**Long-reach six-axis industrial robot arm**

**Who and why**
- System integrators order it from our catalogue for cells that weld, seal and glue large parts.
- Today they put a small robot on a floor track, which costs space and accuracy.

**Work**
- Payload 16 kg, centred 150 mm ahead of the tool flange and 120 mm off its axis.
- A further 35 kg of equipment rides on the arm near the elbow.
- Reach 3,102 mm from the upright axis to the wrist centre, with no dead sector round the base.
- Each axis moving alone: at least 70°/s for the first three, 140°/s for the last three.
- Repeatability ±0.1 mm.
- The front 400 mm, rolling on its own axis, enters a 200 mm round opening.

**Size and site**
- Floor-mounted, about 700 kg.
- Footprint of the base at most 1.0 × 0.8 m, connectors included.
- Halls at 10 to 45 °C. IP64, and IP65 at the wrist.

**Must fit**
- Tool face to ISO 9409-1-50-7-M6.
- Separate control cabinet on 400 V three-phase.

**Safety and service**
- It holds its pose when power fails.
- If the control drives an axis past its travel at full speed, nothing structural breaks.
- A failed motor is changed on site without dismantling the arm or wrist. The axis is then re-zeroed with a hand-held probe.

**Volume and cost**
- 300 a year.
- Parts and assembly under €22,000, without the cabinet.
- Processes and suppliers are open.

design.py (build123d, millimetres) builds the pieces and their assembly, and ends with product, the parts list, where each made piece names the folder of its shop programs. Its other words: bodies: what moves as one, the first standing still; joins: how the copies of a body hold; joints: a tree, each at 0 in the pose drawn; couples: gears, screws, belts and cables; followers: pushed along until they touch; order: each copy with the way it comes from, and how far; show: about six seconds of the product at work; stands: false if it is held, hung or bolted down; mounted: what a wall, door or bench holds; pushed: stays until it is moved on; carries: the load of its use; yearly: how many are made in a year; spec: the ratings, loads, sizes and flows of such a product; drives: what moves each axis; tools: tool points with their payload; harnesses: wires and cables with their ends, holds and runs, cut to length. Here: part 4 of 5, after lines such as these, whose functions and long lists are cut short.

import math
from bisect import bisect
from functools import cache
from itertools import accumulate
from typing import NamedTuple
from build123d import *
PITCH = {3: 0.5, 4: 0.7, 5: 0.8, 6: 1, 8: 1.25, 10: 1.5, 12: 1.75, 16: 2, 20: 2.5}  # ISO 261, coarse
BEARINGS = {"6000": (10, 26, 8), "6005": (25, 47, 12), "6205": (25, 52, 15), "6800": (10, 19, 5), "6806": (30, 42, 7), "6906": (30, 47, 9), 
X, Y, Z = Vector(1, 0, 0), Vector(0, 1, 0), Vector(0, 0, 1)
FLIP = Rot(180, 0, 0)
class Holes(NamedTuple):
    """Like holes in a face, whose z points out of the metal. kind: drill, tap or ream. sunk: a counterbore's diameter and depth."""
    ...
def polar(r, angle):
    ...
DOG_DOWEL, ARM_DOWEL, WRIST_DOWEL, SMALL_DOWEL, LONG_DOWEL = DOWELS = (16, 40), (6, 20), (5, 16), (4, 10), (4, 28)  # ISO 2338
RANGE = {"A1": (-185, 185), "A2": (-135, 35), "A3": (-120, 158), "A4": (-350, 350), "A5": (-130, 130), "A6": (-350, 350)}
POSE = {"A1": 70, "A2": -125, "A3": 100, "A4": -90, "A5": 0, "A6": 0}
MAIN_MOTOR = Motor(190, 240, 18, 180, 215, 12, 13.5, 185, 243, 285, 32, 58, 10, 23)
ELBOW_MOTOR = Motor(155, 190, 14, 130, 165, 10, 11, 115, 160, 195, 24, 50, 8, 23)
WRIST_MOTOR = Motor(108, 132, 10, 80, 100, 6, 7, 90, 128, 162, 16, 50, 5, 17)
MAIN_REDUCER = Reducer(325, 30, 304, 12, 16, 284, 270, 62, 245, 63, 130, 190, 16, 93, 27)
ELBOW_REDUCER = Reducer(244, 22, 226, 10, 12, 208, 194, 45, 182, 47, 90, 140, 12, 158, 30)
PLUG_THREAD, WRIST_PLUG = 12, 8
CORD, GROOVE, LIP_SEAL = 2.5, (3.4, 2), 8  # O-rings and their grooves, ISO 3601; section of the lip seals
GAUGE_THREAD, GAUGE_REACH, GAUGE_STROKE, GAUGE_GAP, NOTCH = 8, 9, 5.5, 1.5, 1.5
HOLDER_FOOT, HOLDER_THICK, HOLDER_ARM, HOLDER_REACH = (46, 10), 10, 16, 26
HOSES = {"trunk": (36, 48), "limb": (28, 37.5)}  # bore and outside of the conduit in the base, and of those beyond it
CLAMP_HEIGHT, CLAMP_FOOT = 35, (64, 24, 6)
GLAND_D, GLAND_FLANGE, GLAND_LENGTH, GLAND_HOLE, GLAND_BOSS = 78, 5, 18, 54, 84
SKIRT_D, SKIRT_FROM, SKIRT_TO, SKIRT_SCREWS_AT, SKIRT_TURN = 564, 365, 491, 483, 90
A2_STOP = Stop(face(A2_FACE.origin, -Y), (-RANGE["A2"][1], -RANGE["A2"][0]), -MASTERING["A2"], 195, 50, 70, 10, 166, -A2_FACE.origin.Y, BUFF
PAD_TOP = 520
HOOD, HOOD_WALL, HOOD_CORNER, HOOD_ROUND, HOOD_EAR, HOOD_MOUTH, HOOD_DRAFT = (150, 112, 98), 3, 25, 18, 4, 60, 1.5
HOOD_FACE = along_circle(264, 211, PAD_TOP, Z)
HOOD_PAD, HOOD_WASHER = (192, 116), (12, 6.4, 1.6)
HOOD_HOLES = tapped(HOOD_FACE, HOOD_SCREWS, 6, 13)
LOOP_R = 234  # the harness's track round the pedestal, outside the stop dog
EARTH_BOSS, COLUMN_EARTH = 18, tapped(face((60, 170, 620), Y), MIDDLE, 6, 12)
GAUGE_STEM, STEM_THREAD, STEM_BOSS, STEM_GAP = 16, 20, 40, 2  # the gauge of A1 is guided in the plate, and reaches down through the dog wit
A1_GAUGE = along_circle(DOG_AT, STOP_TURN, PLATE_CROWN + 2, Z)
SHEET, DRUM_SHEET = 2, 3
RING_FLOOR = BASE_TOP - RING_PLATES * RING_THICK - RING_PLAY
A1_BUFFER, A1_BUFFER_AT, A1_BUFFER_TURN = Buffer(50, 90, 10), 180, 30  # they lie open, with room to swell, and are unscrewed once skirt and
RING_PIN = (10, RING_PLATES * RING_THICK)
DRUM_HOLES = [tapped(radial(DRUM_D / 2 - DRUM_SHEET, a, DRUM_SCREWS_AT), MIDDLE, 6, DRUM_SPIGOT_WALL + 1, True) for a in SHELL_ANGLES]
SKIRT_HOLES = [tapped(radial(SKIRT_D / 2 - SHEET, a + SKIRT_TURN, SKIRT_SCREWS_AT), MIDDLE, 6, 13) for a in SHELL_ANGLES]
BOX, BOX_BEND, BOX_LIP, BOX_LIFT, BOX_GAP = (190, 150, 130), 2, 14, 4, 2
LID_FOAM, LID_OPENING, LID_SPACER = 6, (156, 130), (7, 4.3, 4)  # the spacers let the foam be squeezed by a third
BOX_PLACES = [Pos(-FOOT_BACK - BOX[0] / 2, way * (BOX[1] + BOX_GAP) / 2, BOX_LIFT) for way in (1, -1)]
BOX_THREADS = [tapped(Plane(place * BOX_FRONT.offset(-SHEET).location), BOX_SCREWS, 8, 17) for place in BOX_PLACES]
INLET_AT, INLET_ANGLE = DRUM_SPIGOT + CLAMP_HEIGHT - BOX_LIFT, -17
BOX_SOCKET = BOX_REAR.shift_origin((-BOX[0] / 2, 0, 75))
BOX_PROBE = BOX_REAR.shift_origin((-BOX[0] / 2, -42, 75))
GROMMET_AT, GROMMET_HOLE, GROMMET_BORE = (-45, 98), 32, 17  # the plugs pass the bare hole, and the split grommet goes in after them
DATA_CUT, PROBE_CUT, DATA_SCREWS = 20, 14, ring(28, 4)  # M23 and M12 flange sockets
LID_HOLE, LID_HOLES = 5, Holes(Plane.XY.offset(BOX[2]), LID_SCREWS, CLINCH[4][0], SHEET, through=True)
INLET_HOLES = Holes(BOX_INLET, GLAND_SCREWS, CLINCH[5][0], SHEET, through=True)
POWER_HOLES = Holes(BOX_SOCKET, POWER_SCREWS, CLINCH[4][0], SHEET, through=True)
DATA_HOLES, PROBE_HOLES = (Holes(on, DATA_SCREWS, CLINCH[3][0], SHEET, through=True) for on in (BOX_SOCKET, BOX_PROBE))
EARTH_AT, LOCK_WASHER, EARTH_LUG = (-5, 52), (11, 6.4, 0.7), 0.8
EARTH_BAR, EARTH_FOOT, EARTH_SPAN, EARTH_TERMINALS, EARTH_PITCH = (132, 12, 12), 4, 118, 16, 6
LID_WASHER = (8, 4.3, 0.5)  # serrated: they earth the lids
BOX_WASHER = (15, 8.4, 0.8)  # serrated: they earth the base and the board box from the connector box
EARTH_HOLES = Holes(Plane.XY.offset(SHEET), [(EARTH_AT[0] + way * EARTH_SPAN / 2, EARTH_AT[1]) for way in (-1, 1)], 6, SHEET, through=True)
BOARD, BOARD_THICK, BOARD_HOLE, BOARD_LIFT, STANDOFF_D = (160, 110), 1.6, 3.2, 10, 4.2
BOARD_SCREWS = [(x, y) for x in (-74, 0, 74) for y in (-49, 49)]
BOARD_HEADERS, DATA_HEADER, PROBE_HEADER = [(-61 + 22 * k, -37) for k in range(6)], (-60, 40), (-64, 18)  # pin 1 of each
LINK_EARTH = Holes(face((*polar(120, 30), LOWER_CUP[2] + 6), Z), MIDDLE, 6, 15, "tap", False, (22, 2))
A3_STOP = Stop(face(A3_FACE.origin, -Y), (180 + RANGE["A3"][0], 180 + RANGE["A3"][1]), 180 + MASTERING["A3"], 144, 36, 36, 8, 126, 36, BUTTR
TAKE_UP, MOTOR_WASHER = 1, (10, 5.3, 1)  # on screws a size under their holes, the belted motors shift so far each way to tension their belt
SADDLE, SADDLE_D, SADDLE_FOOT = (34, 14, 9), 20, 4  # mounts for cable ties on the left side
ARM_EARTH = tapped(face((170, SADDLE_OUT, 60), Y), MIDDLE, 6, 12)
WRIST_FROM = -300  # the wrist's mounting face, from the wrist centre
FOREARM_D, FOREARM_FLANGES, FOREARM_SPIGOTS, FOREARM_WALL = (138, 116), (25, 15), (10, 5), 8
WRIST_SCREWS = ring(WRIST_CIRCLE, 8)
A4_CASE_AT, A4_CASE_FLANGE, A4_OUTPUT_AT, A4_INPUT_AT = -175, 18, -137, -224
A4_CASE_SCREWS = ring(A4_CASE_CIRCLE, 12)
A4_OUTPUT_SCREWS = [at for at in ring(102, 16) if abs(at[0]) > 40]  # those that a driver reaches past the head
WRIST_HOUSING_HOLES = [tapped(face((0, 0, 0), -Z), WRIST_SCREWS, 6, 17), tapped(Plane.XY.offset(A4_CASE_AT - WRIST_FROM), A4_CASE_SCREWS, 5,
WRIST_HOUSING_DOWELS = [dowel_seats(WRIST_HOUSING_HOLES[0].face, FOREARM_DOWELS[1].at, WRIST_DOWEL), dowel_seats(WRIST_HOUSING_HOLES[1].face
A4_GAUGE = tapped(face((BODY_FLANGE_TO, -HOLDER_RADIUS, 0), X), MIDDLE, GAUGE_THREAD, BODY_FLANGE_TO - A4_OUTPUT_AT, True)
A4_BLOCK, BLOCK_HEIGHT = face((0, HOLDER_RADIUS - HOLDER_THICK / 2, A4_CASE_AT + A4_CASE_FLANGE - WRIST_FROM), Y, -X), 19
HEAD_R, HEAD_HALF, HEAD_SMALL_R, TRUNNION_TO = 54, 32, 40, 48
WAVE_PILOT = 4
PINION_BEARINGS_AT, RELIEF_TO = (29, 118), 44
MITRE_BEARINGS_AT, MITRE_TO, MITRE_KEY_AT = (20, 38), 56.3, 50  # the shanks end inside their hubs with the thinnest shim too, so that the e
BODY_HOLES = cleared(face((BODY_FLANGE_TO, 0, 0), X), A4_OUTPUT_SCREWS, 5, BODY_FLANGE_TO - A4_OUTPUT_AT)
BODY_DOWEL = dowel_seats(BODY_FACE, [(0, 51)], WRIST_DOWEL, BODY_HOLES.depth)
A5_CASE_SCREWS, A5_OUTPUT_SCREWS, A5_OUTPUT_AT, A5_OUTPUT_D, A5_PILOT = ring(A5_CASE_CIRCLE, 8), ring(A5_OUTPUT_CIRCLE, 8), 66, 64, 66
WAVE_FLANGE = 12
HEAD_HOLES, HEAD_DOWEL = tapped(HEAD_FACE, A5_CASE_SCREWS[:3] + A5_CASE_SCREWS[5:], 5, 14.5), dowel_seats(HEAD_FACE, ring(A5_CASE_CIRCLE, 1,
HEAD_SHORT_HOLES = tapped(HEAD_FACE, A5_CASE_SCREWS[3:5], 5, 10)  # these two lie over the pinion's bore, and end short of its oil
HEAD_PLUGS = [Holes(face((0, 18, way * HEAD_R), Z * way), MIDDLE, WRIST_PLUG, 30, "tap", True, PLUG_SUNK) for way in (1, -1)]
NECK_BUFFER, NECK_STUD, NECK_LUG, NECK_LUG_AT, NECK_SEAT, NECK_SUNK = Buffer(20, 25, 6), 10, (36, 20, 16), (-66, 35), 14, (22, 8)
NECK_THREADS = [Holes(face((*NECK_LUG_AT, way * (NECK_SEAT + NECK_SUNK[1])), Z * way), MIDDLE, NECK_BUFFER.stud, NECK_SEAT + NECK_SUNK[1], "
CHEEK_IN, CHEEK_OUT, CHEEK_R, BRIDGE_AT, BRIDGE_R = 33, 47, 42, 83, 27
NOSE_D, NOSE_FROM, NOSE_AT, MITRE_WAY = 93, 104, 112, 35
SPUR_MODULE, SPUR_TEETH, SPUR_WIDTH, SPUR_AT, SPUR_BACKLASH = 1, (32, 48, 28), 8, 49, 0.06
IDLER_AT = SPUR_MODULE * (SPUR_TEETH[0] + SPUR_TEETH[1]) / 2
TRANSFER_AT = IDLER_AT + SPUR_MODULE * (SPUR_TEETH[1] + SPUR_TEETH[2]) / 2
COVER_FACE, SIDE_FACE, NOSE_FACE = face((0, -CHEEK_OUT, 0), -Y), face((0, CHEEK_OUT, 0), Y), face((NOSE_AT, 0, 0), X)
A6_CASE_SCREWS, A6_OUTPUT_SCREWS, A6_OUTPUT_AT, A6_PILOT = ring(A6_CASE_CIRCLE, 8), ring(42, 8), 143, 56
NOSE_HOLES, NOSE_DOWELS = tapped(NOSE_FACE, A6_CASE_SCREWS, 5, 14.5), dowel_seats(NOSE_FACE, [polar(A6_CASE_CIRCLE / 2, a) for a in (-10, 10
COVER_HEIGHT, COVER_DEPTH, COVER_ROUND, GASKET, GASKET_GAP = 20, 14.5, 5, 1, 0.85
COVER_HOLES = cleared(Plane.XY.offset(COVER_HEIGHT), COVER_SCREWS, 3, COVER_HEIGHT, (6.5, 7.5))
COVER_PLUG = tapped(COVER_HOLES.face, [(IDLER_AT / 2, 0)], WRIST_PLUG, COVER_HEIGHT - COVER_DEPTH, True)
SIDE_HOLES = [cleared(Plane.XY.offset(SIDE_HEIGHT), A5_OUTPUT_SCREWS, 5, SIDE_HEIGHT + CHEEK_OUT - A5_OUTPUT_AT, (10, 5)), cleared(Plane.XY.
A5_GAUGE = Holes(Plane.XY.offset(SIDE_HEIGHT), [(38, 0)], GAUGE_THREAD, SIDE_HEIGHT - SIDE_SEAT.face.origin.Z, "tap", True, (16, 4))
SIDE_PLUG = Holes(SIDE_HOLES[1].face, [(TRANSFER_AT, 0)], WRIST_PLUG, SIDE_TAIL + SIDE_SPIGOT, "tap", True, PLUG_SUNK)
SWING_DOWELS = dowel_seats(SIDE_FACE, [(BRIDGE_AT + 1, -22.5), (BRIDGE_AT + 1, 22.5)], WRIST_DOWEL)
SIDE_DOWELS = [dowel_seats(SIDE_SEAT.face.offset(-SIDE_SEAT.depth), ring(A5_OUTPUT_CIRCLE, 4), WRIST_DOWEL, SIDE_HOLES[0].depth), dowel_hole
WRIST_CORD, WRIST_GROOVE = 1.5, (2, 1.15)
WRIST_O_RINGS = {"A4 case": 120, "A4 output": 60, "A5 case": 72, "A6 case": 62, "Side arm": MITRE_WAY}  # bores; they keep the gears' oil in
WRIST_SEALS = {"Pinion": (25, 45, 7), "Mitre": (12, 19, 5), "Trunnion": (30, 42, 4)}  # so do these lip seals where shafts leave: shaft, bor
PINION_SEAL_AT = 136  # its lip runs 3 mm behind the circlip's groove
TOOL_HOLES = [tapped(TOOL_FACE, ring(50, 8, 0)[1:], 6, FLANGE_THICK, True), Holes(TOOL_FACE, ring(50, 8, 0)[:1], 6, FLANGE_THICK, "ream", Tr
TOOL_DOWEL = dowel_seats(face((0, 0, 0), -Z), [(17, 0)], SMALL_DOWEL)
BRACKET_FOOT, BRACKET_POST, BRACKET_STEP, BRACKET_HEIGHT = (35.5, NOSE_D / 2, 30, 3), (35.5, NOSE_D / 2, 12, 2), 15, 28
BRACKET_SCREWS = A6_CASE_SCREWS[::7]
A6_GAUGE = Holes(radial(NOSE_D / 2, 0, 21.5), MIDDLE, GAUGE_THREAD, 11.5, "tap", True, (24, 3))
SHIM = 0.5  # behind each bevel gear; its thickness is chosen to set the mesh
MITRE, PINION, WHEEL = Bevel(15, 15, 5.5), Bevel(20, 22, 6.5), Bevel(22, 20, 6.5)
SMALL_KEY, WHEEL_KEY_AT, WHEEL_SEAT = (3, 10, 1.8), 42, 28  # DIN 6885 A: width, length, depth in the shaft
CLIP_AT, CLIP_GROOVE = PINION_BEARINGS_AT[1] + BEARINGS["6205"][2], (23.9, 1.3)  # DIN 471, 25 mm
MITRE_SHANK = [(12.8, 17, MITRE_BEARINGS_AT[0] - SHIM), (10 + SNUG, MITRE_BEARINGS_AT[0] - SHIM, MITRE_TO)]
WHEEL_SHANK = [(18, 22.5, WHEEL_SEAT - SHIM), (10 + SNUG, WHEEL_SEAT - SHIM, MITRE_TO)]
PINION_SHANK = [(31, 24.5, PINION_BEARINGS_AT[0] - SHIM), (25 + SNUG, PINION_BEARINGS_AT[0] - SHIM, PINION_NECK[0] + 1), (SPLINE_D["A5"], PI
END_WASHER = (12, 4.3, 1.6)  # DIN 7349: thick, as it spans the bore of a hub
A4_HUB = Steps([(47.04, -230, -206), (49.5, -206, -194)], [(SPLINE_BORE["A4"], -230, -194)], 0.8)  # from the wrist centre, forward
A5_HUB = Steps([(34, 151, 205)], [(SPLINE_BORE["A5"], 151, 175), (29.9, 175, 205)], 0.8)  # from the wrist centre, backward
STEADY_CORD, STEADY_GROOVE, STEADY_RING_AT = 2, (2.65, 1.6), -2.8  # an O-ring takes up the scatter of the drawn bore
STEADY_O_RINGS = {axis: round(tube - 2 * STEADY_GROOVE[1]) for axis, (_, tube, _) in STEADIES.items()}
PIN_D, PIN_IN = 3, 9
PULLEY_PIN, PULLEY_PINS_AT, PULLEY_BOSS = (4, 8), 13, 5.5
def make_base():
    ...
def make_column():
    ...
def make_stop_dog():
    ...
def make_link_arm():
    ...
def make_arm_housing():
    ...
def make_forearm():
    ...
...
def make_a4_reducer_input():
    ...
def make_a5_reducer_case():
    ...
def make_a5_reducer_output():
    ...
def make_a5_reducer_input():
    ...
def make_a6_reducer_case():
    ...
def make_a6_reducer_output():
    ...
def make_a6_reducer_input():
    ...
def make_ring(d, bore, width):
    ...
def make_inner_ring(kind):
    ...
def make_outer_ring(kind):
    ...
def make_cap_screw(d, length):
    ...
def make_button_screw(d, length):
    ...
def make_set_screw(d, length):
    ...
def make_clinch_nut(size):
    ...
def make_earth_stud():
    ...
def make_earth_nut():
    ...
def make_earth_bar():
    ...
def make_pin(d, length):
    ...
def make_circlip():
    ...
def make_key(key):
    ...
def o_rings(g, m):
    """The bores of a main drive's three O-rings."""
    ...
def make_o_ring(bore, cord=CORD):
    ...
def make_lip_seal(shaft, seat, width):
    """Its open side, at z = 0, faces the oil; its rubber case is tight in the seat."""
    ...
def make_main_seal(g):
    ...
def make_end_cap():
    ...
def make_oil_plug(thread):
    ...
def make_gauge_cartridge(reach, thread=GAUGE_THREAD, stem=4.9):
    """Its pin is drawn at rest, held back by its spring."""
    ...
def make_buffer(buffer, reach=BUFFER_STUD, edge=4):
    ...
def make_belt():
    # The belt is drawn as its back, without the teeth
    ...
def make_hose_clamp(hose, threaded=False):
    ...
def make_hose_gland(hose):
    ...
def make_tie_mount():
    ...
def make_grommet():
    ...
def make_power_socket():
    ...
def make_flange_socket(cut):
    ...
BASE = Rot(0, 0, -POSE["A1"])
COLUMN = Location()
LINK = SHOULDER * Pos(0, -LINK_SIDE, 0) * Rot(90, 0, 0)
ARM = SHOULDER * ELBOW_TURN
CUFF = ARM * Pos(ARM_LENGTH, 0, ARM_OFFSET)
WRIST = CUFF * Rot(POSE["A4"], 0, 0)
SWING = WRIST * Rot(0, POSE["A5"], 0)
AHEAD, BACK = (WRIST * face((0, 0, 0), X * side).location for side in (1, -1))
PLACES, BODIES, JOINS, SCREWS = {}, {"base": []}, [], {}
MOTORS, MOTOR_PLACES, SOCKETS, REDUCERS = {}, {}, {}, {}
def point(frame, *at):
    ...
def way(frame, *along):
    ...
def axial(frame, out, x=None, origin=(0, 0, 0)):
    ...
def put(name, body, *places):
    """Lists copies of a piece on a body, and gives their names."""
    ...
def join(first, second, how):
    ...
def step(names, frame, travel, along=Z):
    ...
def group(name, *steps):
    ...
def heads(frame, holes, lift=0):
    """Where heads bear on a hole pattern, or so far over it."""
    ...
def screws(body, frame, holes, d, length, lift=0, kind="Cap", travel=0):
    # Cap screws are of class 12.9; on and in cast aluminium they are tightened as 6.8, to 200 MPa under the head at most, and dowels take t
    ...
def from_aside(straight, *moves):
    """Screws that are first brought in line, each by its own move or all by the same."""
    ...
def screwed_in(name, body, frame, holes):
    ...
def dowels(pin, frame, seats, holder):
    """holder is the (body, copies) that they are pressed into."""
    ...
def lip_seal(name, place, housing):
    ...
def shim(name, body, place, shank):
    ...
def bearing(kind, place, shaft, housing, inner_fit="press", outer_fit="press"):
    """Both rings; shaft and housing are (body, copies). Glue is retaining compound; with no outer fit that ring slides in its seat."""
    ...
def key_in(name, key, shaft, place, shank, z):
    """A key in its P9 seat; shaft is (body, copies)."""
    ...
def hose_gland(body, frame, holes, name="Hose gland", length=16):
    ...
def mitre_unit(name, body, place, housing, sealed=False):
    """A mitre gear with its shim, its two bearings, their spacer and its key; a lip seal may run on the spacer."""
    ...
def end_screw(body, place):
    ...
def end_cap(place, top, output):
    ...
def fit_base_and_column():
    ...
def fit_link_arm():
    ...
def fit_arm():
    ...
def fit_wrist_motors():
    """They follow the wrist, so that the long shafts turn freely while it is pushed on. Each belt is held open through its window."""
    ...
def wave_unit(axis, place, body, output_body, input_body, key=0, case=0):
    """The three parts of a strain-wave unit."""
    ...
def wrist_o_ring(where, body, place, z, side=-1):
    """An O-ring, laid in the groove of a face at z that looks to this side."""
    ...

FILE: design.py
def fit_wrist():
    ahead, back, across, nose = AHEAD, BACK, axial(WRIST, Y), axial(SWING, X)
    cross, idle, transfer = (axial(SWING, -Y, X, (x, 0, 0)) for x in (0, IDLER_AT, TRANSFER_AT))
    cover, side, flange = SWING * COVER_FACE.location, SWING * SIDE_FACE.location, nose * Pos(0, 0, A6_OUTPUT_AT)
    wheel_at, last_at, cuff = across * Rot(0, 0, 180 / WHEEL.teeth), nose * Pos(0, 0, TRANSFER_AT), axial(CUFF, X, origin=(WRIST_FROM, 0, 0))
    body, swing = ("wrist", put("Wrist body", "wrist", WRIST)), ("swing", put("Swing housing", "swing", SWING))
    side_arm, tool_flange = ("swing", put("Side arm", "swing", side)), ("flange", put("Tool flange", "flange", flange))
    pinion, wheel = ("A5 shaft", put("Bevel pinion", "A5 shaft", back)), put("Bevel wheel", "A5 input", wheel_at)
    first, second, third = mitre_unit("input mitre", "A6 shaft", axial(WRIST, -X, -Y), pinion, True), mitre_unit("cross shaft", "cross shaft", cross, body), mitre_unit("transfer shaft", "transfer shaft", transfer, swing)
    last = put("Mitre gear", "A6 input", last_at)
    pin, idler = ("swing", put("Idler pin", "swing", idle)), ("idler", put("Idler gear", "idler", idle * Pos(0, 0, SPUR_AT + SPUR_WIDTH) * FLIP * Rot(0, 0, 180 / SPUR_TEETH[1])))
    a4, a5, a6 = wave_unit("A4", ahead, "arm", "wrist", "A4 shaft", case=-POSE["A4"]), wave_unit("A5", across, "wrist", "swing", "A5 input", 180 / WHEEL.teeth), wave_unit("A6", nose, "swing", "flange", "A6 input")
    sleeve, bracket = put("Trunnion sleeve", "wrist", cross), nose * Pos(0, 0, NOSE_AT + WAVE_FLANGE)
    spurs = put("Cross gear", "cross shaft", cross * Pos(0, 0, SPUR_AT)), put("Transfer gear", "transfer shaft", transfer * Pos(0, 0, SPUR_AT))
    join(pin[1], swing[1], "press")
    join(sleeve, body[1], "glue")
    front_rings, rear_rings = (bearing(kind, back * Pos(0, 0, z), pinion, body, outer_fit=None) for kind, z in zip(("6005", "6205"), PINION_BEARINGS_AT))
    housing, case_screws = ("arm", put("Wrist housing", "arm", cuff)), sorted(A4_CASE_SCREWS, key=lambda at: at[1])
    return [
        group(
            "wrist", {"put": body[1]}, *[screwed_in("Wrist plug", "wrist", WRIST, holes) for holes in HEAD_PLUGS], *[dowels(WRIST_DOWEL, WRIST, seats, body) for seats in (HEAD_DOWEL, BODY_DOWEL)], *second,
            group("pinion cartridge", {"put": pinion[1]}, shim("Pinion shim", "A5 shaft", back, PINION_SHANK), step(front_rings, back, 150), step(put("Pinion spacer", "A5 shaft", back * Pos(0, 0, PINION_BEARINGS_AT[0] + BEARINGS["6005"][2])), back, 140), step(rear_rings, back, 60),
                  step(put("Circlip", "A5 shaft", back * Pos(0, 0, CLIP_AT)), back, 50), *first),
            step(["@pinion cartridge"], back, 140),
            group("A4 reducer", {"put": a4}, step(lip_seal("Pinion", back * Pos(0, 0, PINION_SEAL_AT), ("wrist", a4[1:])), ahead, 20),
                  wrist_o_ring("A4 case", "arm", ahead, A4_CASE_AT), wrist_o_ring("A4 output", "wrist", ahead, A4_OUTPUT_AT, 1),
                  group("wrist housing", {"put": housing[1]}, *[dowels(size, cuff, seats, housing) for size, seats in zip((WRIST_DOWEL, LONG_DOWEL), WRIST_HOUSING_DOWELS)]), step(["@wrist housing"], back, 60),
                  step(put("Zero block", "arm", cuff * A4_BLOCK.location), ahead, 30),
                  screws("arm", cuff, WRIST_HOUSING_HOLES[1]._replace(at=case_screws[:-2]), 5, 30, A4_CASE_FLANGE), screws("arm", cuff, WRIST_HOUSING_HOLES[1]._replace(at=case_screws[-2:]), 5, 40, A4_CASE_FLANGE + HOLDER_FOOT[1])),
            step(["@A4 reducer"], back, 60), *from_aside(screws("wrist", WRIST, BODY_HOLES, 5, 25), *[Vector(way(ahead, *at, 0)) * 60 for at in A4_OUTPUT_SCREWS]),
            group("A5 reducer", {"put": wheel}, shim("Gear shim", "A5 input", wheel_at, WHEEL_SHANK), key_in("Small key", SMALL_KEY, ("A5 input", wheel), wheel_at, WHEEL_SHANK, WHEEL_KEY_AT), step(a5, across, 40),
                  *end_screw("A5 input", wheel_at), end_cap(across, A5_OUTPUT_AT, ("swing", a5[1:])), wrist_o_ring("A5 case", "wrist", across, HEAD_HALF)),
            step(["@A5 reducer"], across, 60), screws("wrist", WRIST, HEAD_HOLES, 5, 25, WAVE_FLANGE), screws("wrist", WRIST, HEAD_SHORT_HOLES, 5, 20, WAVE_FLANGE),
            group("side arm", {"put": side_arm[1]}, dowels(WRIST_DOWEL, side, SIDE_DOWELS[0], side_arm), wrist_o_ring("Side arm", "swing", side * Pos(TRANSFER_AT, 0), 0)),
            group("swing", {"put": swing[1]}, step(pin[1], cross, 20), dowels(LONG_DOWEL, SWING, NOSE_DOWELS, swing), dowels(WRIST_DOWEL, SWING, SWING_DOWELS, swing), step(bearing("6906", cross * Pos(0, 0, CHEEK_IN), body, swing), across, 100), *third),
            step(["@swing"], cross, 120), step(sleeve, cross, 20), step(lip_seal("Trunnion", cross * Pos(0, 0, CHEEK_OUT) * FLIP, swing), cross, 20),
            step(["@side arm"], side, 40), screws("swing", side, SIDE_HOLES[0], 5, 12), screws("swing", side, SIDE_HOLES[1], 5, 25), screwed_in("Gauge cartridge", "swing", side, A5_GAUGE), screwed_in("Wrist plug", "swing", side, SIDE_PLUG),
            step(spurs[0], cross, 30), *end_screw("cross shaft", cross),
            step(spurs[1], cross, 30), *end_screw("transfer shaft", transfer),
            group("idler", {"put": idler[1]}, step(bearing("6000", idle * Pos(0, 0, SPUR_AT), pin, idler), cross, 20)), step(["@idler"], cross, 30), *end_screw("swing", idle),
            step(put("Cover gasket", "swing", cover), cover, 30), step(put("Gear cover", "swing", cover * Pos(0, 0, GASKET_GAP)), cover, 30), screws("swing", cover, COVER_HOLES, 3, 20, GASKET_GAP),
            screwed_in("Wrist plug", "swing", cover * Pos(0, 0, GASKET_GAP), COVER_PLUG),
            group("A6 reducer", {"put": last}, shim("Gear shim", "A6 input", last_at, MITRE_SHANK), key_in("Small key", SMALL_KEY, ("A6 input", last), last_at, MITRE_SHANK, MITRE_KEY_AT), step(a6, nose, 50),
                  *end_screw("A6 input", last_at), end_cap(nose, A6_OUTPUT_AT + WAVE_PILOT, ("flange", a6[1:])), wrist_o_ring("A6 case", "swing", nose, NOSE_AT)), step(["@A6 reducer"], nose, 40),
            screws("swing", SWING, NOSE_HOLES._replace(at=A6_CASE_SCREWS[1:-1]), 5, 25, WAVE_FLANGE),
            step(put("Gauge bracket", "swing", bracket), nose, 30), screws("swing", SWING, NOSE_HOLES._replace(at=BRACKET_SCREWS), 5, 40, WAVE_FLANGE + BRACKET_STEP), screwed_in("Gauge cartridge", "swing", bracket, A6_GAUGE),
            group("tool flange", {"put": tool_flange[1]}, dowels(SMALL_DOWEL, flange, TOOL_DOWEL, tool_flange)), step(["@tool flange"], nose, 20), screws("flange", flange, TOOL_HOLES[2], 4, 16),
            screwed_in("Gauge cartridge", "wrist", WRIST, A4_GAUGE), *[screwed_in("Neck buffer", "wrist", WRIST, holes) for holes in NECK_THREADS],
        ),
        step(["@wrist"], ahead, 280), *from_aside(screws("arm", cuff, WRIST_HOUSING_HOLES[0], 6, 30, FOREARM_FLANGES[1]), *[Vector(way(cuff * WRIST_HOUSING_HOLES[0].face.location, *at, 0)) * 80 for at in WRIST_SCREWS]),
    ]


CONNECTOR_BOX, BOARD_BOX = (BASE * place for place in BOX_PLACES)
EARTH = CONNECTOR_BOX * Pos(*EARTH_AT, SHEET + LOCK_WASHER[2])


def clinch_nuts(box, frame, holes, size, within=True):
    """Nuts pressed in behind a hole pattern; those within the box come down through its middle."""
    places = [at * FLIP for at in heads(frame, holes, -SHEET)]
    nuts = put(f"Clinch nut M{size}", "base", *places)
    join(nuts, box, "press")
    if not within:
        return [step(nuts, places[0], 10)]
    return [{"put": [nut], "path": [Vector(way(at)) * 6, frame.position - at.position + Z * at.position.Z, Z * BOX[2]]} for nut, at in zip(nuts, places)]


def box_screws(holes):
    washers = step(put("Box washer", "base", *heads(BASE, holes, SHEET)), BASE, 70, -X)
    return from_aside(washers, Z * 170) + from_aside(screws("base", BASE, holes, 8, 16, SHEET + BOX_WASHER[2], travel=70), Z * 170)


def fit_boxes():
    first, second = put("Connector box", "base", CONNECTOR_BOX), put("Board box", "base", BOARD_BOX)
    posts = put("Standoff", "base", *[BOARD_BOX * Pos(*at) for at in BOARD_SCREWS])
    join(posts, second, "press")
    earth = put("Earth stud", "base", *heads(CONNECTOR_BOX, EARTH_HOLES, -SHEET))
    join(earth, first, "press")
    gland, gland_screws = hose_gland("base", CONNECTOR_BOX, INLET_HOLES, "Trunk gland", 10)
    return [
        group("connector box", {"put": first}, *clinch_nuts(first, CONNECTOR_BOX, LID_HOLES, 4), *clinch_nuts(first, CONNECTOR_BOX, POWER_HOLES, 4), *clinch_nuts(first, CONNECTOR_BOX, INLET_HOLES, 5, False),
              step(earth, BASE, 20, -Z), step(put("Lock washer", "base", *heads(CONNECTOR_BOX, EARTH_HOLES)), BASE, 150), step(put("Earth bar", "base", EARTH), BASE, 150),
              step(put("Earth nut", "base", *heads(CONNECTOR_BOX, EARTH_HOLES, LOCK_WASHER[2] + EARTH_FOOT)), BASE, 150),
              *from_aside(gland, Z * 150), *from_aside(gland_screws, Z * 150), step(put("Motor socket", "base", CONNECTOR_BOX * BOX_SOCKET.location), BASE, 30, -X), screws("base", CONNECTOR_BOX, POWER_HOLES, 4, 8, 4, "Button")),
        step(["@connector box"], BASE, 60, -X), *box_screws(BOX_THREADS[0]),
        group("board box", {"put": second}, *clinch_nuts(second, BOARD_BOX, LID_HOLES, 4), *clinch_nuts(second, BOARD_BOX, DATA_HOLES, 3), *clinch_nuts(second, BOARD_BOX, PROBE_HOLES, 3), step(posts, BASE, 20, -Z),
              step(put("Data socket", "base", BOARD_BOX * BOX_SOCKET.location), BASE, 30, -X), screws("base", BOARD_BOX, DATA_HOLES, 3, 8, 3, "Button"),
              step(put("Probe socket", "base", BOARD_BOX * BOX_PROBE.location), BASE, 30, -X), screws("base", BOARD_BOX, PROBE_HOLES, 3, 8, 3, "Button")),
        step(["@board box"], BASE, 260, -X), *box_screws(BOX_THREADS[1]),
        step(put("Resolver board", "base", BOARD_BOX * Pos(0, 0, BOARD_LIFT)), BASE, 150), screws("base", BOARD_BOX, Holes(Plane.XY, BOARD_SCREWS, 3, 0), 3, 6, BOARD_LIFT + BOARD_THICK, "Button", 170),
        step(put("Grommet", "base", CONNECTOR_BOX * box_side(-1).offset(-SHEET).location), BASE, 20, Y),
    ]


def fit_covers():
    hood = HOOD_FACE.location
    steps = [{"put": put("Rear drum", "base", BASE * Rot(0, 0, 180)), "path": [Vector(way(BASE, *-X)) * 80, Vector(way(BASE, *-X)) * 300]}, *[screws("base", BASE, holes, 6, 12, DRUM_SHEET, "Button") for holes in DRUM_HOLES[4:]]]
    steps += fit_boxes()
    steps += [step(put("Front drum", "base", BASE), BASE, 400, X), *[screws("base", BASE, holes, 6, 12, DRUM_SHEET, "Button") for holes in DRUM_HOLES[:4]]]
    for half in (0, 1):
        place = Rot(0, 0, 180 * half + SKIRT_TURN)
        steps += [step(put("Skirt", "column", place), place, 320, X), *[screws("column", COLUMN, holes, 6, 12, SHEET, "Button") for holes in SKIRT_HOLES[4 * half:4 * half + 4]]]
    steps += [step(put("Cable hood", "column", hood), hood, 120), step(put("Hood washer", "column", *heads(COLUMN, HOOD_HOLES, HOOD_EAR)), hood, 420), screws("column", COLUMN, HOOD_HOLES, 6, 16, HOOD_EAR + HOOD_WASHER[2], "Button", 420)]
    for box in (CONNECTOR_BOX, BOARD_BOX):
        rim, gap = box * Pos(0, 0, BOX[2]), LID_SPACER[2]
        steps += [step(put("Lid gasket", "base", rim * Pos(0, 0, (gap - LID_FOAM) / 2)), box, 40), step(put("Lid spacer", "base", *heads(box, LID_HOLES)), box, 40)]
        steps += [step(put("Box lid", "base", rim * Pos(0, 0, gap)), box, 40), step(put("Lid washer", "base", *heads(box, LID_HOLES, gap + SHEET)), box, 40), screws("base", box, LID_HOLES, 4, 12, gap + SHEET + LID_WASHER[2], "Button")]
    return steps


ORDER = fit_base_and_column() + fit_link_arm() + fit_arm() + fit_wrist() + fit_wrist_motors() + fit_covers()

# ---- Electrics but for the hoses
# Rails, all from the cabinet, whose two-channel stop circuit cuts the amplifiers and lets the brakes close:
#   U, V, W of each axis   its amplifier, 400 V: A1 and A2 10 A, A3 5 A, A4 to A6 2 A (2.5 times that for seconds)   motor socket
#   brake of each axis     its brake output, 24 V, 1 A                                                                  motor socket
#   +24V_IN                control supply, 24 V, 0.3 A; the board makes 12 V, 5 V and 3.3 V of it                       data socket
# The amplifiers and brake outputs trip on overload and short circuit; the board has its own fuse.
# Earth: the socket's leading PE contact goes to the bar in the connector box, and so to the base; from the bar go the six motors' earth cores and screens, and a wire each to column, link arm and arm.
# The resolver cables' screens go through the board's standoffs to its box.
# Each motor and its brake hang on one screened power cable; its resolver and thermistor on one screened cable to J1 ... J6 of the board.
POWER_CABLES = {"A1": (2.5, 11.8, 10), "A2": (2.5, 11.8, 10), "A3": (0.75, 8.1, 5), "A4": (0.5, 7.2, 2), "A5": (0.5, 7.2, 2), "A6": (0.5, 7.2, 2)}  # mm2, diameter, amps
FEEDBACK_CORES = {10: "white", 1: "green", 11: "grey", 8: "blue", 3: "black", 7: "brown", 2: "yellow", 12: "pink", 9: "red"}  # the pins of a 12-pole resolver plug, in the header's order; black is the drain's sleeve
BONDS = {"column": (COLUMN, COLUMN_EARTH, "Column-1", Z), "link": (LINK, LINK_EARTH, "Link arm-1", X), "arm": (ARM, ARM_EARTH, "Arm housing-1", -Z)}  # with the way that the wire leaves its lug
DATA_NETS, PROBE_NETS = ("+24V_IN", "GND", "RS485_A", "RS485_B"), ("+5V_PROBE", "GND", "PROBE_IN", "PE")


def feedback_nets(axis):
    """Pins 1 to 9 of a resolver's header on the board; pins k and k + 5 are a twisted pair, and pin 5 takes the screen's drain wire."""
    return f"EXC{axis}_P", f"SIN{axis}_P", f"COS{axis}_P", f"TEMP{axis}_IN", "PE", f"EXC{axis}_N", f"SIN{axis}_N", f"COS{axis}_N", "GND"


def power_cores(k, axis):
    """Net, colour, amps and terminal in the box of pins 1 to 6 of a motor's plug, of which 3 is the leading earth contact, joined to the shell and the screen."""
    amps, first = POWER_CABLES[axis][2], 5 * k - 4
    cores = [(f"U{k}", "brown", amps, 0), (f"V{k}", "black", amps, 1), (f"BRAKE{k}", "red", 1, 3), (f"BRAKE{k}_0V", "blue", 1, 4), (f"W{k}", "grey", amps, 2)]
    cores = [(net, colour, load, f"cabinet.{first + contact}") for net, colour, load, contact in cores]
    return [*cores[:2], ("PE", "green-yellow", 0, f"earth.{2 * k}"), *cores[2:]]


def motor_cables(k, axis):
    size, d, _ = POWER_CABLES[axis]
    return [
        {"kind": f"6x{size} screened robot cable 600 V", "d": d, "from": "jackets", "to": f"{axis}_power", "cores": [[net, f"{k}{pin}", str(pin), colour, load] for pin, (net, colour, load, _) in enumerate(power_cores(k, axis), 1)]},
        {"kind": "9x0.14 screened robot cable", "d": 5.4, "from": f"J{k}", "to": f"{axis}_resolver", "cores": [[net, str(pin), str(far), colour, 0.05] for pin, (net, (far, colour)) in enumerate(zip(feedback_nets(k), FEEDBACK_CORES.items()), 1)]},
    ]


def motor_tails(k, axis):
    """A power cable's cores beyond the end of its jacket, and its sleeved screen."""
    tails = [[net, f"jackets.{k}{pin}", to, f"{POWER_CABLES[axis][0]} mm2 {colour} flex 600 V", load] for pin, (net, colour, load, to) in enumerate(power_cores(k, axis), 1)]
    return [*tails, ["PE", f"jackets.{k}7", f"earth.{2 * k + 1}", "1 mm2 green-yellow flex"]]


def bond(frame, holes, casting, out):
    lug = heads(frame, holes, LOCK_WASHER[2])[0]
    return {"on": casting, "by": "ring M6", "at": point(lug), "out": way(frame, *out), "row": way(lug)}


def socket_lead(name, header, on, nets, length, *points):
    back = BOARD_BOX * on.offset(-12).location
    return {
        "name": f"{name} lead", "after": "Grommet-1",
        "ends": {header: {"board": "Resolver board-1", "ref": header}, "socket": {"on": f"{name} socket-1", "by": "solder", "at": point(back), "out": way(back, *-Z), "row": way(back, *X), "pitch": 3}},
        "runs": [{"via": [header, length, *led(BOARD_BOX, *points), "socket"], "cover": "twisted"}],
        "wires": [[net, f"{header}.{pin}", f"socket.{pin}", f"AWG24 {'green-yellow' if net == 'PE' else colour}", 0.3] for pin, (net, colour) in enumerate(zip(nets, ("red", "black", "green", "yellow")), 1)],
    }

def held(name, number, at, along, how="by"):
    place = PLACES[name][number - 1]
    return {how: f"{name}-{number}", "at": point(place, *at), "along": way(place, *along)}


def breakout(frame, at, along):
    return {"at": point(frame, *at), "along": way(frame, *along)}


def led(frame, *points):
    return [point(frame, *at) for at in points]


def hose(size, *via):
    return {"via": list(via), "cover": f"conduit {HOSES[size][0]}"}


def pair(start, axis, frame, lengths, points, shift):
    """The last runs to a motor; the resolver's lies so far beside the power cable."""
    return [[start, lengths[0], *led(frame, *points), f"{axis}_power"], [start, lengths[1], *led(frame * Pos(*shift), *points), f"{axis}_resolver"]]


IN_CLAMP, IN_GLAND, ON_SADDLE = (0, 0, CLAMP_HEIGHT), (0, 0, GLAND_LENGTH / 2), (SADDLE[0] / 2, 0, SADDLE[2] + 11)
ROLLING_LOOP = [(*polar(LOOP_R, angle), 88) for angle in (45, 18, -10)] + [(*polar(LOOP_R - 16, angle), z) for angle, z in ((-42, 135), (-58, 264), (-42, 395))] + [(*polar(LOOP_R, angle), 440) for angle in (-10, 18, 45, 75, 105, 135)]
RISING = [(*polar(r, angle), z) for r, angle, z in ((225, 190, 450), (236, 210, 500), (253, 230, 548), (258, 250, 555))]
SOCKET_BACK = CONNECTOR_BOX * BOX_SOCKET.offset(-14).location
HARNESSES = [
    {
        "name": "Cable set", "after": "Button screw M3x6-6",
        "ends": {
            "cabinet": {"on": "Motor socket-1", "drawn": "Motor socket-1", "by": "heavy-duty 41", "amps": 16, "at": point(SOCKET_BACK), "out": way(SOCKET_BACK, *-Z)},
            "earth": {"on": "Earth bar-1", "by": "screw", "at": point(EARTH, 0, 0, EARTH_BAR[2]), "out": way(EARTH), "row": way(EARTH, *X), "pitch": EARTH_PITCH},
            "jackets": {"by": "strip", **breakout(CONNECTOR_BOX, (22, 0, INLET_AT), X)},
            **{f"{name}_bond": bond(*place) for name, place in BONDS.items()},
            **{f"J{k}": {"board": "Resolver board-1", "ref": f"J{k}", "keyed": "axis number on a sleeve"} for k in range(1, 7)},
            **{f"{axis}_{kind}": {"on": copy, "by": f"M{size} {pins}", "at": point(mouth), "out": way(mouth), "keyed": "axis number on a sleeve"} for axis in SOCKETS for (copy, size, mouth), (kind, pins) in zip(SOCKETS[axis], (("power", 6), ("resolver", 12)))},
        },
        "holds": {
            "board": breakout(BOARD_BOX, (GROMMET_AT[0], 50, GROMMET_AT[1]), Y), "grommet": {**held("Grommet", 1, (0, 0, 3), Z), "after": "Grommet-1"},
            "inlet": held("Trunk gland", 1, IN_GLAND, Z), "floor": held("Trunk clamp", 1, IN_CLAMP, X), "ceiling": held("Trunk clamp", 2, IN_CLAMP, X),
            "fork": breakout(COLUMN, (-20, -252, PAD_TOP + CLAMP_HEIGHT), X), "plate": held("Hose clamp", 1, IN_CLAMP, X), "outlet": held("Hose gland", 1, IN_GLAND, Z),
            "low": held("Link clamp", 1, IN_CLAMP, X), "high": held("Link clamp", 2, IN_CLAMP, X), "right": held("Hose gland", 2, IN_GLAND, Z), "left": held("Hose gland", 3, IN_GLAND, Z),
            "fore": held("Tie mount", 1, ON_SADDLE, X, "tie"), "aft": held("Tie mount", 2, ON_SADDLE, X, "tie"), "tail": breakout(ARM, (-240, 118, 150), X),
        },
        "runs": [
            ["cabinet", 105, "jackets"], ["jackets", 120, *led(CONNECTOR_BOX, (-15, 30, 72)), "earth"],
            *[[f"J{k}", length, point(BOARD_BOX, 0.8 * x, y + 12, 85), "board"] for k, ((x, y), length) in enumerate(zip(BOARD_HEADERS, (145, 145, 150, 160, 170, 185)), 1)],
            ["board", 26, "grommet", 120, point(CONNECTOR_BOX, -27, -22, 92), "jackets", 62, "inlet"],
            hose("trunk", "inlet", 136, "floor", 1520, *led(COLUMN, *ROLLING_LOOP), "ceiling", 461, *led(COLUMN, *RISING), "fork"),
            # The conduit's Y-piece at the fork, and its T-piece for the link arm's earth wire, are not drawn
            hose("limb", "fork", 555, *led(COLUMN, (62, -225, 595), (108, -145, 642), (128, 0, 666)), "outlet"),
            hose("limb", "fork", 101, "plate", 760, *led(COLUMN, (251, -256, 594), (328, -246, 686), (340, -230, 792), (290, -218, 900)), "low", 422, "high"),
            ["low", 345, *led(LINK, (382, 20, 78), (372, 50, 56), (325, 60, 48), (220, 60, 44)), "link_bond"],
            ["outlet", 195, *led(COLUMN, (105, 225, 690), (62, 195, 690)), "column_bond"], ["left", 230, *led(ARM, (235, 140, 45), (185, 110, -5)), "arm_bond"],
            hose("limb", "high", 930, *led(COLUMN, (-250, -216, 1620), (-345, -225, 1760), (-360, -245, 1870), (-295, -250, 1965), (-180, -205, 1990)), "right", 187, "left"),
            {"via": ["left", 285, *led(ARM, (215, 168, 100), (140, 125, 140)), "fore", 181, "aft", 131, "tail"], "cover": "braid"},
            *pair("outlet", "A1", COLUMN, (445, 465), [(70, 262, 700), (-60, 235, 760)], (0, 0, 35)),
            *pair("outlet", "A2", COLUMN, (390, 410), [(128, 250, 740), (160, 246, 880)], (0, 30, 0)),
            *pair("left", "A3", ARM, (355, 385), [(240, 185, 130), (160, 225, 185)], (0, 30, 0)),
            *pair("tail", "A4", ARM, (385, 425), [(-305, 160, 90), (-335, 170, -10), (-349, 110, -59)], (-30, 10, 0)),
            *pair("tail", "A5", ARM, (148, 180), [(-325, 126, 142)], (-30, 0, 0)),
            *pair("tail", "A6", ARM, (175, 205), [(-318, 138, 188)], (-30, 0, 0)),
        ],
        "wires": [
            ["PE", "cabinet.41", "earth.1", "2.5 mm2 green-yellow flex"],  # 41 is the insert's PE contact
            *[["PE", f"earth.{EARTH_TERMINALS - k}", f"{name}_bond.1", "2.5 mm2 green-yellow flex"] for k, name in enumerate(BONDS)],
            *[wire for k, axis in enumerate(POWER_CABLES, 1) for wire in motor_tails(k, axis)],
        ],
        "cables": [cable for k, axis in enumerate(POWER_CABLES, 1) for cable in motor_cables(k, axis)],
    },
    socket_lead("Data", "J7", BOX_SOCKET, DATA_NETS, 92, (-48, 18, 66)),
    socket_lead("Probe", "J8", BOX_PROBE, PROBE_NETS, 110, (-50, -14, 64)),
]


def copies(name, piece):
    return [place * piece for place in PLACES[name]]


if __name__ == "__main__":
    assembly = Compound(children=[
        *copies("A1 reducer case", make_reducer_case(MAIN_REDUCER)),  # A1 reducer case
        *copies("A1 reducer carrier", make_reducer_carrier(MAIN_REDUCER, MAIN_MOTOR)),  # A1 reducer carrier
        *copies("A1 reducer input gear", make_reducer_input(MAIN_REDUCER, MAIN_MOTOR)),  # A1 reducer input gear
        *copies("Main lip seal", make_main_seal(MAIN_REDUCER)),  # Main lip seal
        *copies("Main motor stator", make_motor_stator(MAIN_MOTOR)),  # Main motor stator
        *copies("Main motor rotor", make_motor_rotor(MAIN_MOTOR)),  # Main motor rotor
        *copies("Main motor brake", make_motor_brake(MAIN_MOTOR)),  # Main motor brake
        *copies("Main motor resolver", make_motor_resolver(MAIN_MOTOR)),  # Main motor resolver
        *copies("Main motor socket", make_motor_socket(MAIN_MOTOR)),  # Main motor socket
        *copies("Main case O-ring", make_o_ring(o_rings(MAIN_REDUCER, MAIN_MOTOR)["case"])),  # Main case O-ring
        *copies("Main carrier O-ring", make_o_ring(o_rings(MAIN_REDUCER, MAIN_MOTOR)["carrier"])),  # Main carrier O-ring
        *copies("Oil plug", make_oil_plug(PLUG_THREAD)),  # Oil plug
        *copies("Wrist plug", make_oil_plug(WRIST_PLUG)),  # Wrist plug
        *copies("Main motor O-ring", make_o_ring(o_rings(MAIN_REDUCER, MAIN_MOTOR)["motor"])),  # Main motor O-ring
        *copies("A2 reducer case", make_reducer_case(MAIN_REDUCER)),  # A2 reducer case
        *copies("A2 reducer carrier", make_reducer_carrier(MAIN_REDUCER, MAIN_MOTOR)),  # A2 reducer carrier
        *copies("A2 reducer input gear", make_reducer_input(MAIN_REDUCER, MAIN_MOTOR)),  # A2 reducer input gear
        *copies("Base", make_base()),  # Base
        *copies("Column", make_column()),  # Column
        *copies("Stop dog", make_stop_dog()),  # Stop dog
        *copies("Trailing ring", make_trailing_ring()),  # Trailing ring
        *copies("A1 buffer", make_buffer(A1_BUFFER)),  # A1 buffer
        *copies("Trunk clamp", make_hose_clamp("trunk")),  # Trunk clamp
        *copies("Hose clamp", make_hose_clamp("limb")),  # Hose clamp
        *copies("Gauge cartridge", make_gauge_cartridge(GAUGE_REACH)),  # Gauge cartridge
        *copies("Long gauge cartridge", make_gauge_cartridge(A1_GAUGE.origin.Z - RING_FLOOR - STEM_GAP, STEM_THREAD, GAUGE_STEM)),  # Long gauge cartridge
        *copies("Gauge holder", make_gauge_holder()),  # Gauge holder
        *copies("A2 buffer", make_buffer(A2_STOP)),  # A2 buffer
        *copies("A3 buffer", make_buffer(A3_STOP)),  # A3 buffer
        *copies("Hose gland", make_hose_gland("limb")),  # Hose gland
        *copies("Link arm", make_link_arm()),  # Link arm
        *copies("Link clamp", make_hose_clamp("limb", threaded=True)),  # Link clamp
        *copies("Lock washer", make_ring(*LOCK_WASHER)),  # Lock washer
        *copies("A3 reducer case", make_reducer_case(ELBOW_REDUCER)),  # A3 reducer case
        *copies("A3 reducer carrier", make_reducer_carrier(ELBOW_REDUCER, ELBOW_MOTOR)),  # A3 reducer carrier
        *copies("A3 reducer input gear", make_reducer_input(ELBOW_REDUCER, ELBOW_MOTOR)),  # A3 reducer input gear
        *copies("Elbow lip seal", make_main_seal(ELBOW_REDUCER)),  # Elbow lip seal
        *copies("Elbow motor stator", make_motor_stator(ELBOW_MOTOR)),  # Elbow motor stator
        *copies("Elbow motor rotor", make_motor_rotor(ELBOW_MOTOR)),  # Elbow motor rotor
        *copies("Elbow motor brake", make_motor_brake(ELBOW_MOTOR)),  # Elbow motor brake
        *copies("Elbow motor resolver", make_motor_resolver(ELBOW_MOTOR)),  # Elbow motor resolver
        *copies("Elbow motor socket", make_motor_socket(ELBOW_MOTOR)),  # Elbow motor socket
        *copies("Elbow case O-ring", make_o_ring(o_rings(ELBOW_REDUCER, ELBOW_MOTOR)["case"])),  # Elbow case O-ring
        *copies("Elbow carrier O-ring", make_o_ring(o_rings(ELBOW_REDUCER, ELBOW_MOTOR)["carrier"])),  # Elbow carrier O-ring
        *copies("Elbow motor O-ring", make_o_ring(o_rings(ELBOW_REDUCER, ELBOW_MOTOR)["motor"])),  # Elbow motor O-ring
        *copies("Arm housing", make_arm_housing()),  # Arm housing
        *copies("Forearm", make_forearm()),  # Forearm
        *copies("A4 shaft", make_a4_shaft()),  # A4 shaft
        *copies("A5 shaft", make_a5_shaft()),  # A5 shaft
        *copies("A6 shaft", make_a6_shaft()),  # A6 shaft
        *copies("A4 spline hub", make_spline_hub("A4", A4_HUB)),  # A4 spline hub
        *copies("A5 spline hub", make_spline_hub("A5", A5_HUB)),  # A5 spline hub
        *copies("Dowel 16x40", make_pin(*DOG_DOWEL)),  # Dowel 16x40
        *copies("Dowel 6x20", make_pin(*ARM_DOWEL)),  # Dowel 6x20
        *copies("Dowel 5x16", make_pin(*WRIST_DOWEL)),  # Dowel 5x16
        *copies("Dowel 4x10", make_pin(*SMALL_DOWEL)),  # Dowel 4x10
        *copies("Dowel 4x28", make_pin(*LONG_DOWEL)),  # Dowel 4x28
        *copies("Push-on sleeve", make_push_on_sleeve()),  # Push-on sleeve
        *copies("Spring pin 3x16", make_pin(PIN_D, 16)),  # Spring pin 3x16
        *copies("Spring pin 4x8", make_pin(*PULLEY_PIN)),  # Spring pin 4x8
        *copies("Spring pin 10x60", make_pin(*RING_PIN)),  # Spring pin 10x60
        *copies("A6 coupling", make_a6_coupling()),  # A6 coupling
        *copies("Wrist motor stator", make_motor_stator(WRIST_MOTOR)),  # Wrist motor stator
        *copies("Wrist motor rotor", make_motor_rotor(WRIST_MOTOR)),  # Wrist motor rotor
        *copies("Wrist motor brake", make_motor_brake(WRIST_MOTOR)),  # Wrist motor brake
        *copies("Wrist motor resolver", make_motor_resolver(WRIST_MOTOR)),  # Wrist motor resolver
        *copies("Wrist motor socket", make_motor_socket(WRIST_MOTOR)),  # Wrist motor socket
        *copies("Motor pulley", make_motor_pulley()),  # Motor pulley
        *copies("Toothed belt", make_belt()),  # Toothed belt
        *copies("Motor washer", make_ring(*MOTOR_WASHER)),  # Motor washer
        *copies("End washer", make_ring(*END_WASHER)),  # End washer
        *copies("A4 pulley", make_shaft_pulley("A4")),  # A4 pulley
        *copies("Pulley rim", make_pulley_rim()),  # Pulley rim
        *copies("A5 bearing carrier", make_bearing_carrier("A5")),  # A5 bearing carrier
        *copies("A5 steady O-ring", make_o_ring(STEADY_O_RINGS["A5"], STEADY_CORD)),  # A5 steady O-ring
        *copies("A5 pulley", make_shaft_pulley("A5")),  # A5 pulley
        *copies("A6 bearing carrier", make_bearing_carrier("A6")),  # A6 bearing carrier
        *copies("A6 steady O-ring", make_o_ring(STEADY_O_RINGS["A6"], STEADY_CORD)),  # A6 steady O-ring
        *copies("Motor plate", make_motor_plate()),  # Motor plate
        *copies("Belt cover", make_belt_cover()),  # Belt cover
        *copies("Belt gasket", make_belt_gasket()),  # Belt gasket
        *copies("Tie mount", make_tie_mount()),  # Tie mount
        *copies("Wrist body", make_wrist_body()),  # Wrist body
        *copies("Swing housing", make_swing_housing()),  # Swing housing
        *copies("Bevel pinion", make_bevel_pinion()),  # Bevel pinion
        *copies("Bevel wheel", make_bevel_wheel()),  # Bevel wheel
        *copies("Mitre gear", make_mitre_gear()),  # Mitre gear
        *copies("Mitre spacer", make_mitre_spacer()),  # Mitre spacer
        *copies("Small key", make_key(SMALL_KEY)),  # Small key
        *copies("Idler pin", make_idler_pin()),  # Idler pin
        *copies("Idler gear", make_idler_gear()),  # Idler gear
        *copies("A4 circular spline", make_a4_reducer_case()),  # A4 circular spline
        *copies("A4 flexspline", make_a4_reducer_output()),  # A4 flexspline
        *copies("A4 wave generator", make_a4_reducer_input()),  # A4 wave generator
        *copies("A5 circular spline", make_a5_reducer_case()),  # A5 circular spline
        *copies("A5 flexspline", make_a5_reducer_output()),  # A5 flexspline
        *copies("A5 wave generator", make_a5_reducer_input()),  # A5 wave generator
        *copies("A6 circular spline", make_a6_reducer_case()),  # A6 circular spline
        *copies("A6 flexspline", make_a6_reducer_output()),  # A6 flexspline
        *copies("A6 wave generator", make_a6_reducer_input()),  # A6 wave generator
        *copies("Neck buffer", make_buffer(NECK_BUFFER, NECK_STUD, 1)),  # Neck buffer
        *copies("End cap", make_end_cap()),  # End cap
        *copies("Seal spacer", make_seal_spacer()),  # Seal spacer
        *copies("Trunnion sleeve", make_trunnion_sleeve()),  # Trunnion sleeve
        *copies("Zero block", make_zero_block()),  # Zero block
        *copies("Gauge bracket", make_gauge_bracket()),  # Gauge bracket
        *copies("Cross gear", make_spur_gear(SPUR_TEETH[0])),  # Cross gear
        *copies("Transfer gear", make_spur_gear(SPUR_TEETH[2])),  # Transfer gear
        *copies("Pinion spacer", make_pinion_spacer()),  # Pinion spacer
        *copies("Circlip", make_circlip()),  # Circlip
        *copies("Gear shim", make_ring(12, 10.1, SHIM)),  # Gear shim
        *copies("Pinion shim", make_ring(31, 25.1, SHIM)),  # Pinion shim
        *copies("Pinion seal", make_lip_seal(*WRIST_SEALS["Pinion"])),  # Pinion seal
        *copies("Mitre seal", make_lip_seal(*WRIST_SEALS["Mitre"])),  # Mitre seal
        *copies("Trunnion seal", make_lip_seal(*WRIST_SEALS["Trunnion"])),  # Trunnion seal
        *copies("A4 case O-ring", make_o_ring(WRIST_O_RINGS["A4 case"], WRIST_CORD)),  # A4 case O-ring
        *copies("A4 output O-ring", make_o_ring(WRIST_O_RINGS["A4 output"], WRIST_CORD)),  # A4 output O-ring
        *copies("Wrist housing", make_wrist_housing()),  # Wrist housing
        *copies("A5 case O-ring", make_o_ring(WRIST_O_RINGS["A5 case"], WRIST_CORD)),  # A5 case O-ring
        *copies("Side arm", make_side_arm()),  # Side arm
        *copies("Side arm O-ring", make_o_ring(WRIST_O_RINGS["Side arm"], WRIST_CORD)),  # Side arm O-ring
        *copies("Cover gasket", make_cover_gasket()),  # Cover gasket
        *copies("Gear cover", make_gear_cover()),  # Gear cover
        *copies("A6 case O-ring", make_o_ring(WRIST_O_RINGS["A6 case"], WRIST_CORD)),  # A6 case O-ring
        *copies("Tool flange", make_tool_flange()),  # Tool flange
        *copies("Rear drum", make_rear_drum()),  # Rear drum
        *copies("Connector box", make_connector_box()),  # Connector box
        *copies("Board box", make_board_box()),  # Board box
        *copies("Standoff", make_ring(STANDOFF_D, 3, BOARD_LIFT)),  # Standoff
        *copies("Earth stud", make_earth_stud()),  # Earth stud
        *copies("Trunk gland", make_hose_gland("trunk")),  # Trunk gland
        *copies("Clinch nut M4", make_clinch_nut(4)),  # Clinch nut M4
        *copies("Clinch nut M5", make_clinch_nut(5)),  # Clinch nut M5
        *copies("Earth bar", make_earth_bar()),  # Earth bar
        *copies("Earth nut", make_earth_nut()),  # Earth nut
        *copies("Motor socket", make_power_socket()),  # Motor socket
        *copies("Box washer", make_ring(*BOX_WASHER)),  # Box washer
        *copies("Clinch nut M3", make_clinch_nut(3)),  # Clinch nut M3
        *copies("Data socket", make_flange_socket(DATA_CUT)),  # Data socket
        *copies("Probe socket", make_flange_socket(PROBE_CUT)),  # Probe socket
        *copies("Resolver board", make_resolver_board()),  # Resolver board
        *copies("Grommet", make_grommet()),  # Grommet
        *copies("Front drum", make_front_drum()),  # Front drum
        *copies("Skirt", make_skirt()),  # Skirt
        *copies("Cable hood", make_cable_hood()),  # Cable hood
        *copies("Hood washer", make_ring(*HOOD_WASHER)),  # Hood washer
        *copies("Lid gasket", make_lid_gasket()),  # Lid gasket
        *copies("Lid spacer", make_ring(*LID_SPACER)),  # Lid spacer
        *copies("Box lid", make_box_lid()),  # Box lid
        *copies("Lid washer", make_ring(*LID_WASHER)),  # Lid washer
        *copies("Bearing 6000 inner ring", make_inner_ring("6000")),  # Bearing 6000 inner ring
        *copies("Bearing 6000 outer ring", make_outer_ring("6000")),  # Bearing 6000 outer ring
        *copies("Bearing 6005 inner ring", make_inner_ring("6005")),  # Bearing 6005 inner ring
        *copies("Bearing 6005 outer ring", make_outer_ring("6005")),  # Bearing 6005 outer ring
        *copies("Bearing 6205 inner ring", make_inner_ring("6205")),  # Bearing 6205 inner ring
        *copies("Bearing 6205 outer ring", make_outer_ring("6205")),  # Bearing 6205 outer ring
        *copies("Bearing 6800 inner ring", make_inner_ring("6800")),  # Bearing 6800 inner ring
        *copies("Bearing 6800 outer ring", make_outer_ring("6800")),  # Bearing 6800 outer ring
        *copies("Bearing 6806 inner ring", make_inner_ring("6806")),  # Bearing 6806 inner ring
        *copies("Bearing 6806 outer ring", make_outer_ring("6806")),  # Bearing 6806 outer ring
        *copies("Bearing 6906 inner ring", make_inner_ring("6906")),  # Bearing 6906 inner ring
        *copies("Bearing 6906 outer ring", make_outer_ring("6906")),  # Bearing 6906 outer ring
        *copies("Bearing 6910 inner ring", make_inner_ring("6910")),  # Bearing 6910 inner ring
        *copies("Bearing 6910 outer ring", make_outer_ring("6910")),  # Bearing 6910 outer ring
        *copies("Button screw M3x6", make_button_screw(3, 6)),  # Button screw M3x6
        *copies("Button screw M3x8", make_button_screw(3, 8)),  # Button screw M3x8
        *copies("Button screw M4x8", make_button_screw(4, 8)),  # Button screw M4x8
        *copies("Button screw M4x12", make_button_screw(4, 12)),  # Button screw M4x12
        *copies("Button screw M5x10", make_button_screw(5, 10)),  # Button screw M5x10
        *copies("Button screw M5x16", make_button_screw(5, 16)),  # Button screw M5x16
        *copies("Button screw M6x12", make_button_screw(6, 12)),  # Button screw M6x12
        *copies("Button screw M6x16", make_button_screw(6, 16)),  # Button screw M6x16
        *copies("Cap screw M3x20", make_cap_screw(3, 20)),  # Cap screw M3x20
        *copies("Cap screw M4x16", make_cap_screw(4, 16)),  # Cap screw M4x16
        *copies("Cap screw M5x12", make_cap_screw(5, 12)),  # Cap screw M5x12
        *copies("Cap screw M5x20", make_cap_screw(5, 20)),  # Cap screw M5x20
        *copies("Cap screw M5x25", make_cap_screw(5, 25)),  # Cap screw M5x25
        *copies("Cap screw M5x30", make_cap_screw(5, 30)),  # Cap screw M5x30
        *copies("Cap screw M5x40", make_cap_screw(5, 40)),  # Cap screw M5x40
        *copies("Cap screw M6x20", make_cap_screw(6, 20)),  # Cap screw M6x20
        *copies("Cap screw M6x25", make_cap_screw(6, 25)),  # Cap screw M6x25
        *copies("Cap screw M6x30", make_cap_screw(6, 30)),  # Cap screw M6x30
        *copies("Cap screw M8x16", make_cap_screw(8, 16)),  # Cap screw M8x16
        *copies("Cap screw M8x45", make_cap_screw(8, 45)),  # Cap screw M8x45
        *copies("Cap screw M10x30", make_cap_screw(10, 30)),  # Cap screw M10x30
        *copies("Cap screw M10x40", make_cap_screw(10, 40)),  # Cap screw M10x40
        *copies("Cap screw M12x30", make_cap_screw(12, 30)),  # Cap screw M12x30
        *copies("Cap screw M12x40", make_cap_screw(12, 40)),  # Cap screw M12x40
        *copies("Cap screw M12x50", make_cap_screw(12, 50)),  # Cap screw M12x50
        *copies("Cap screw M16x50", make_cap_screw(16, 50)),  # Cap screw M16x50
        *copies("Cap screw M16x60", make_cap_screw(16, 60)),  # Cap screw M16x60
        *copies("Cap screw M16x110", make_cap_screw(16, 110)),  # Cap screw M16x110
        *copies("Set screw M4x5", make_set_screw(4, 5)),  # Set screw M4x5
        *copies("Set screw M6x10", make_set_screw(6, 10)),  # Set screw M6x10
    ])

RATIO = {"A1": 180, "A2": 225, "A3": 225, "A4": 80, "A5": 100, "A6": 80}
ORANGE, BLACK, MOTOR_GREY = "#ee6a1c paint", "#232527 paint", "#33363a paint"
IRON, ALLOY, WROUGHT = "ductile iron", "aluminium A356", "aluminium 6061-T6"
SHEET_STEEL, TOUGH_STEEL, BAR = "steel DC01", "structural steel S355", "free-cutting steel 11SMnPb30"
SHAFT_STEEL, GEAR_STEEL, TEMPERED_STEEL, RACE_STEEL = "steel C45", "case-hardening steel 16MnCr5", "alloy steel 42CrMo4", "bearing steel 100Cr6"
PAINTED_OVER = ("M16x50", "M12x50", "M12x40", "M10x40", "M8x45", "M6x30", "M6x25", "M5x40", "M5x30", "M5x25")  # screws whose heads get the top coat
NITRILE, URETHANE = "rubber NBR", "TPU"


def made(material, finish, *names):
    return {name: {"folder": name.lower().replace(" ", "_").replace("-", "_"), "material": material, "finish": finish} for name in names}


def bought(name, finish, grams, material="steel", **more):
    return {"bought": name, "finish": finish, "material": material, "grams": grams, **more}


def threads(*patterns):
    return [{"male": False, "d": h.d, "pitch": PITCH[h.d], "from": point(h.face.location, *at, 0), "to": point(h.face.location, *at, -h.depth)} for h in patterns for at in h.at]


def stud(d, length):
    return [{"male": True, "d": d, "pitch": PITCH[d], "from": [0, 0, 0], "to": [0, 0, -length]}]


def crush_buffer(buffer, rating, grams, reach):
    return bought(f"crush buffer {buffer.d} x {buffer.length} of rigid cellular polyurethane, {rating}, with M{buffer.stud} stud", "black rubber", grams, URETHANE, threads=stud(buffer.stud, reach))


def motor_unit(size, rating, brake, grams):
    name = f"AC servomotor {rating} 3000 rpm 400 V with 24 V holding brake of {brake} N m and resolver (5 V 8 kHz, 120 ohm, ratio 0.5)"
    return {f"{size} motor {part}": bought(name, "steel" if part == "rotor" else MOTOR_GREY, g) for part, g in zip(("stator", "rotor", "brake", "resolver", "socket"), grams)}


def cycloidal_unit(axis, g, rating, grams):
    name = f"two-stage cycloidal reducer {rating} N m, {RATIO[axis]}:1, with angular-contact main bearings"
    return {f"{axis} reducer case": bought(name, ORANGE, grams[0]), f"{axis} reducer carrier": bought(name, "steel", grams[1], threads=threads(carrier_holes(g))), f"{axis} reducer input gear": bought(name, "steel", grams[2])}


def strain_wave_unit(axis, size, rating, grams, output, option=""):
    name = f"sealed strain wave reducer size {size}, {rating} N m, {RATIO[axis]}:1, with cross-roller output bearing and its input on two ball bearings{option}"
    return {f"{axis} circular spline": bought(name, ORANGE, grams[0]), f"{axis} flexspline": bought(name, ORANGE if axis == "A4" else "steel", grams[1], threads=threads(output)), f"{axis} wave generator": bought(name, "steel", grams[2])}


def seals(size, g, m):
    rings = {f"{size} {where} O-ring": {"bought": f"ORING {bore}x{CORD}", "material": "rubber FKM"} for where, bore in o_rings(g, m).items()}
    return {**rings, f"{size} lip seal": bought(f"radial shaft seal {g.carrier} x {g.carrier + 2 * LIP_SEAL} x {LIP_SEAL}", "black rubber", 60, "rubber FKM")}


def hinge(name, on, moves, frame, along=Z, **more):
    travel = {"range": [end - POSE[name] for end in RANGE[name]]} if name in RANGE else {}
    return {"name": name, "type": "hinge", "on": on, "moves": moves, "at": point(frame), "axis": way(frame, *along), **travel, **more}


def drive(axis, rated, peak, speed, **more):
    return {"joint": axis, "by": MOTORS[axis][:2], "rated": rated, "peak": peak, "speed": speed, "brake": True, **more}


def geared(follows, axis, sign):
    return {"follows": follows, "drive": axis, "ratio": sign * RATIO[axis], "between": REDUCERS[axis], "unit": True}


product = {
    "name": "Long-reach six-axis industrial robot, 16 kg",
    "yearly": 300,
    "pieces": {
        **made(IRON, ORANGE, "Base", "Column", "Link arm"),
        **made(ALLOY, ORANGE, "Arm housing", "Forearm", "Wrist body", "Swing housing", "Side arm"),
        **made(WROUGHT, ORANGE, "Motor plate", "Wrist housing", "Gear cover"),
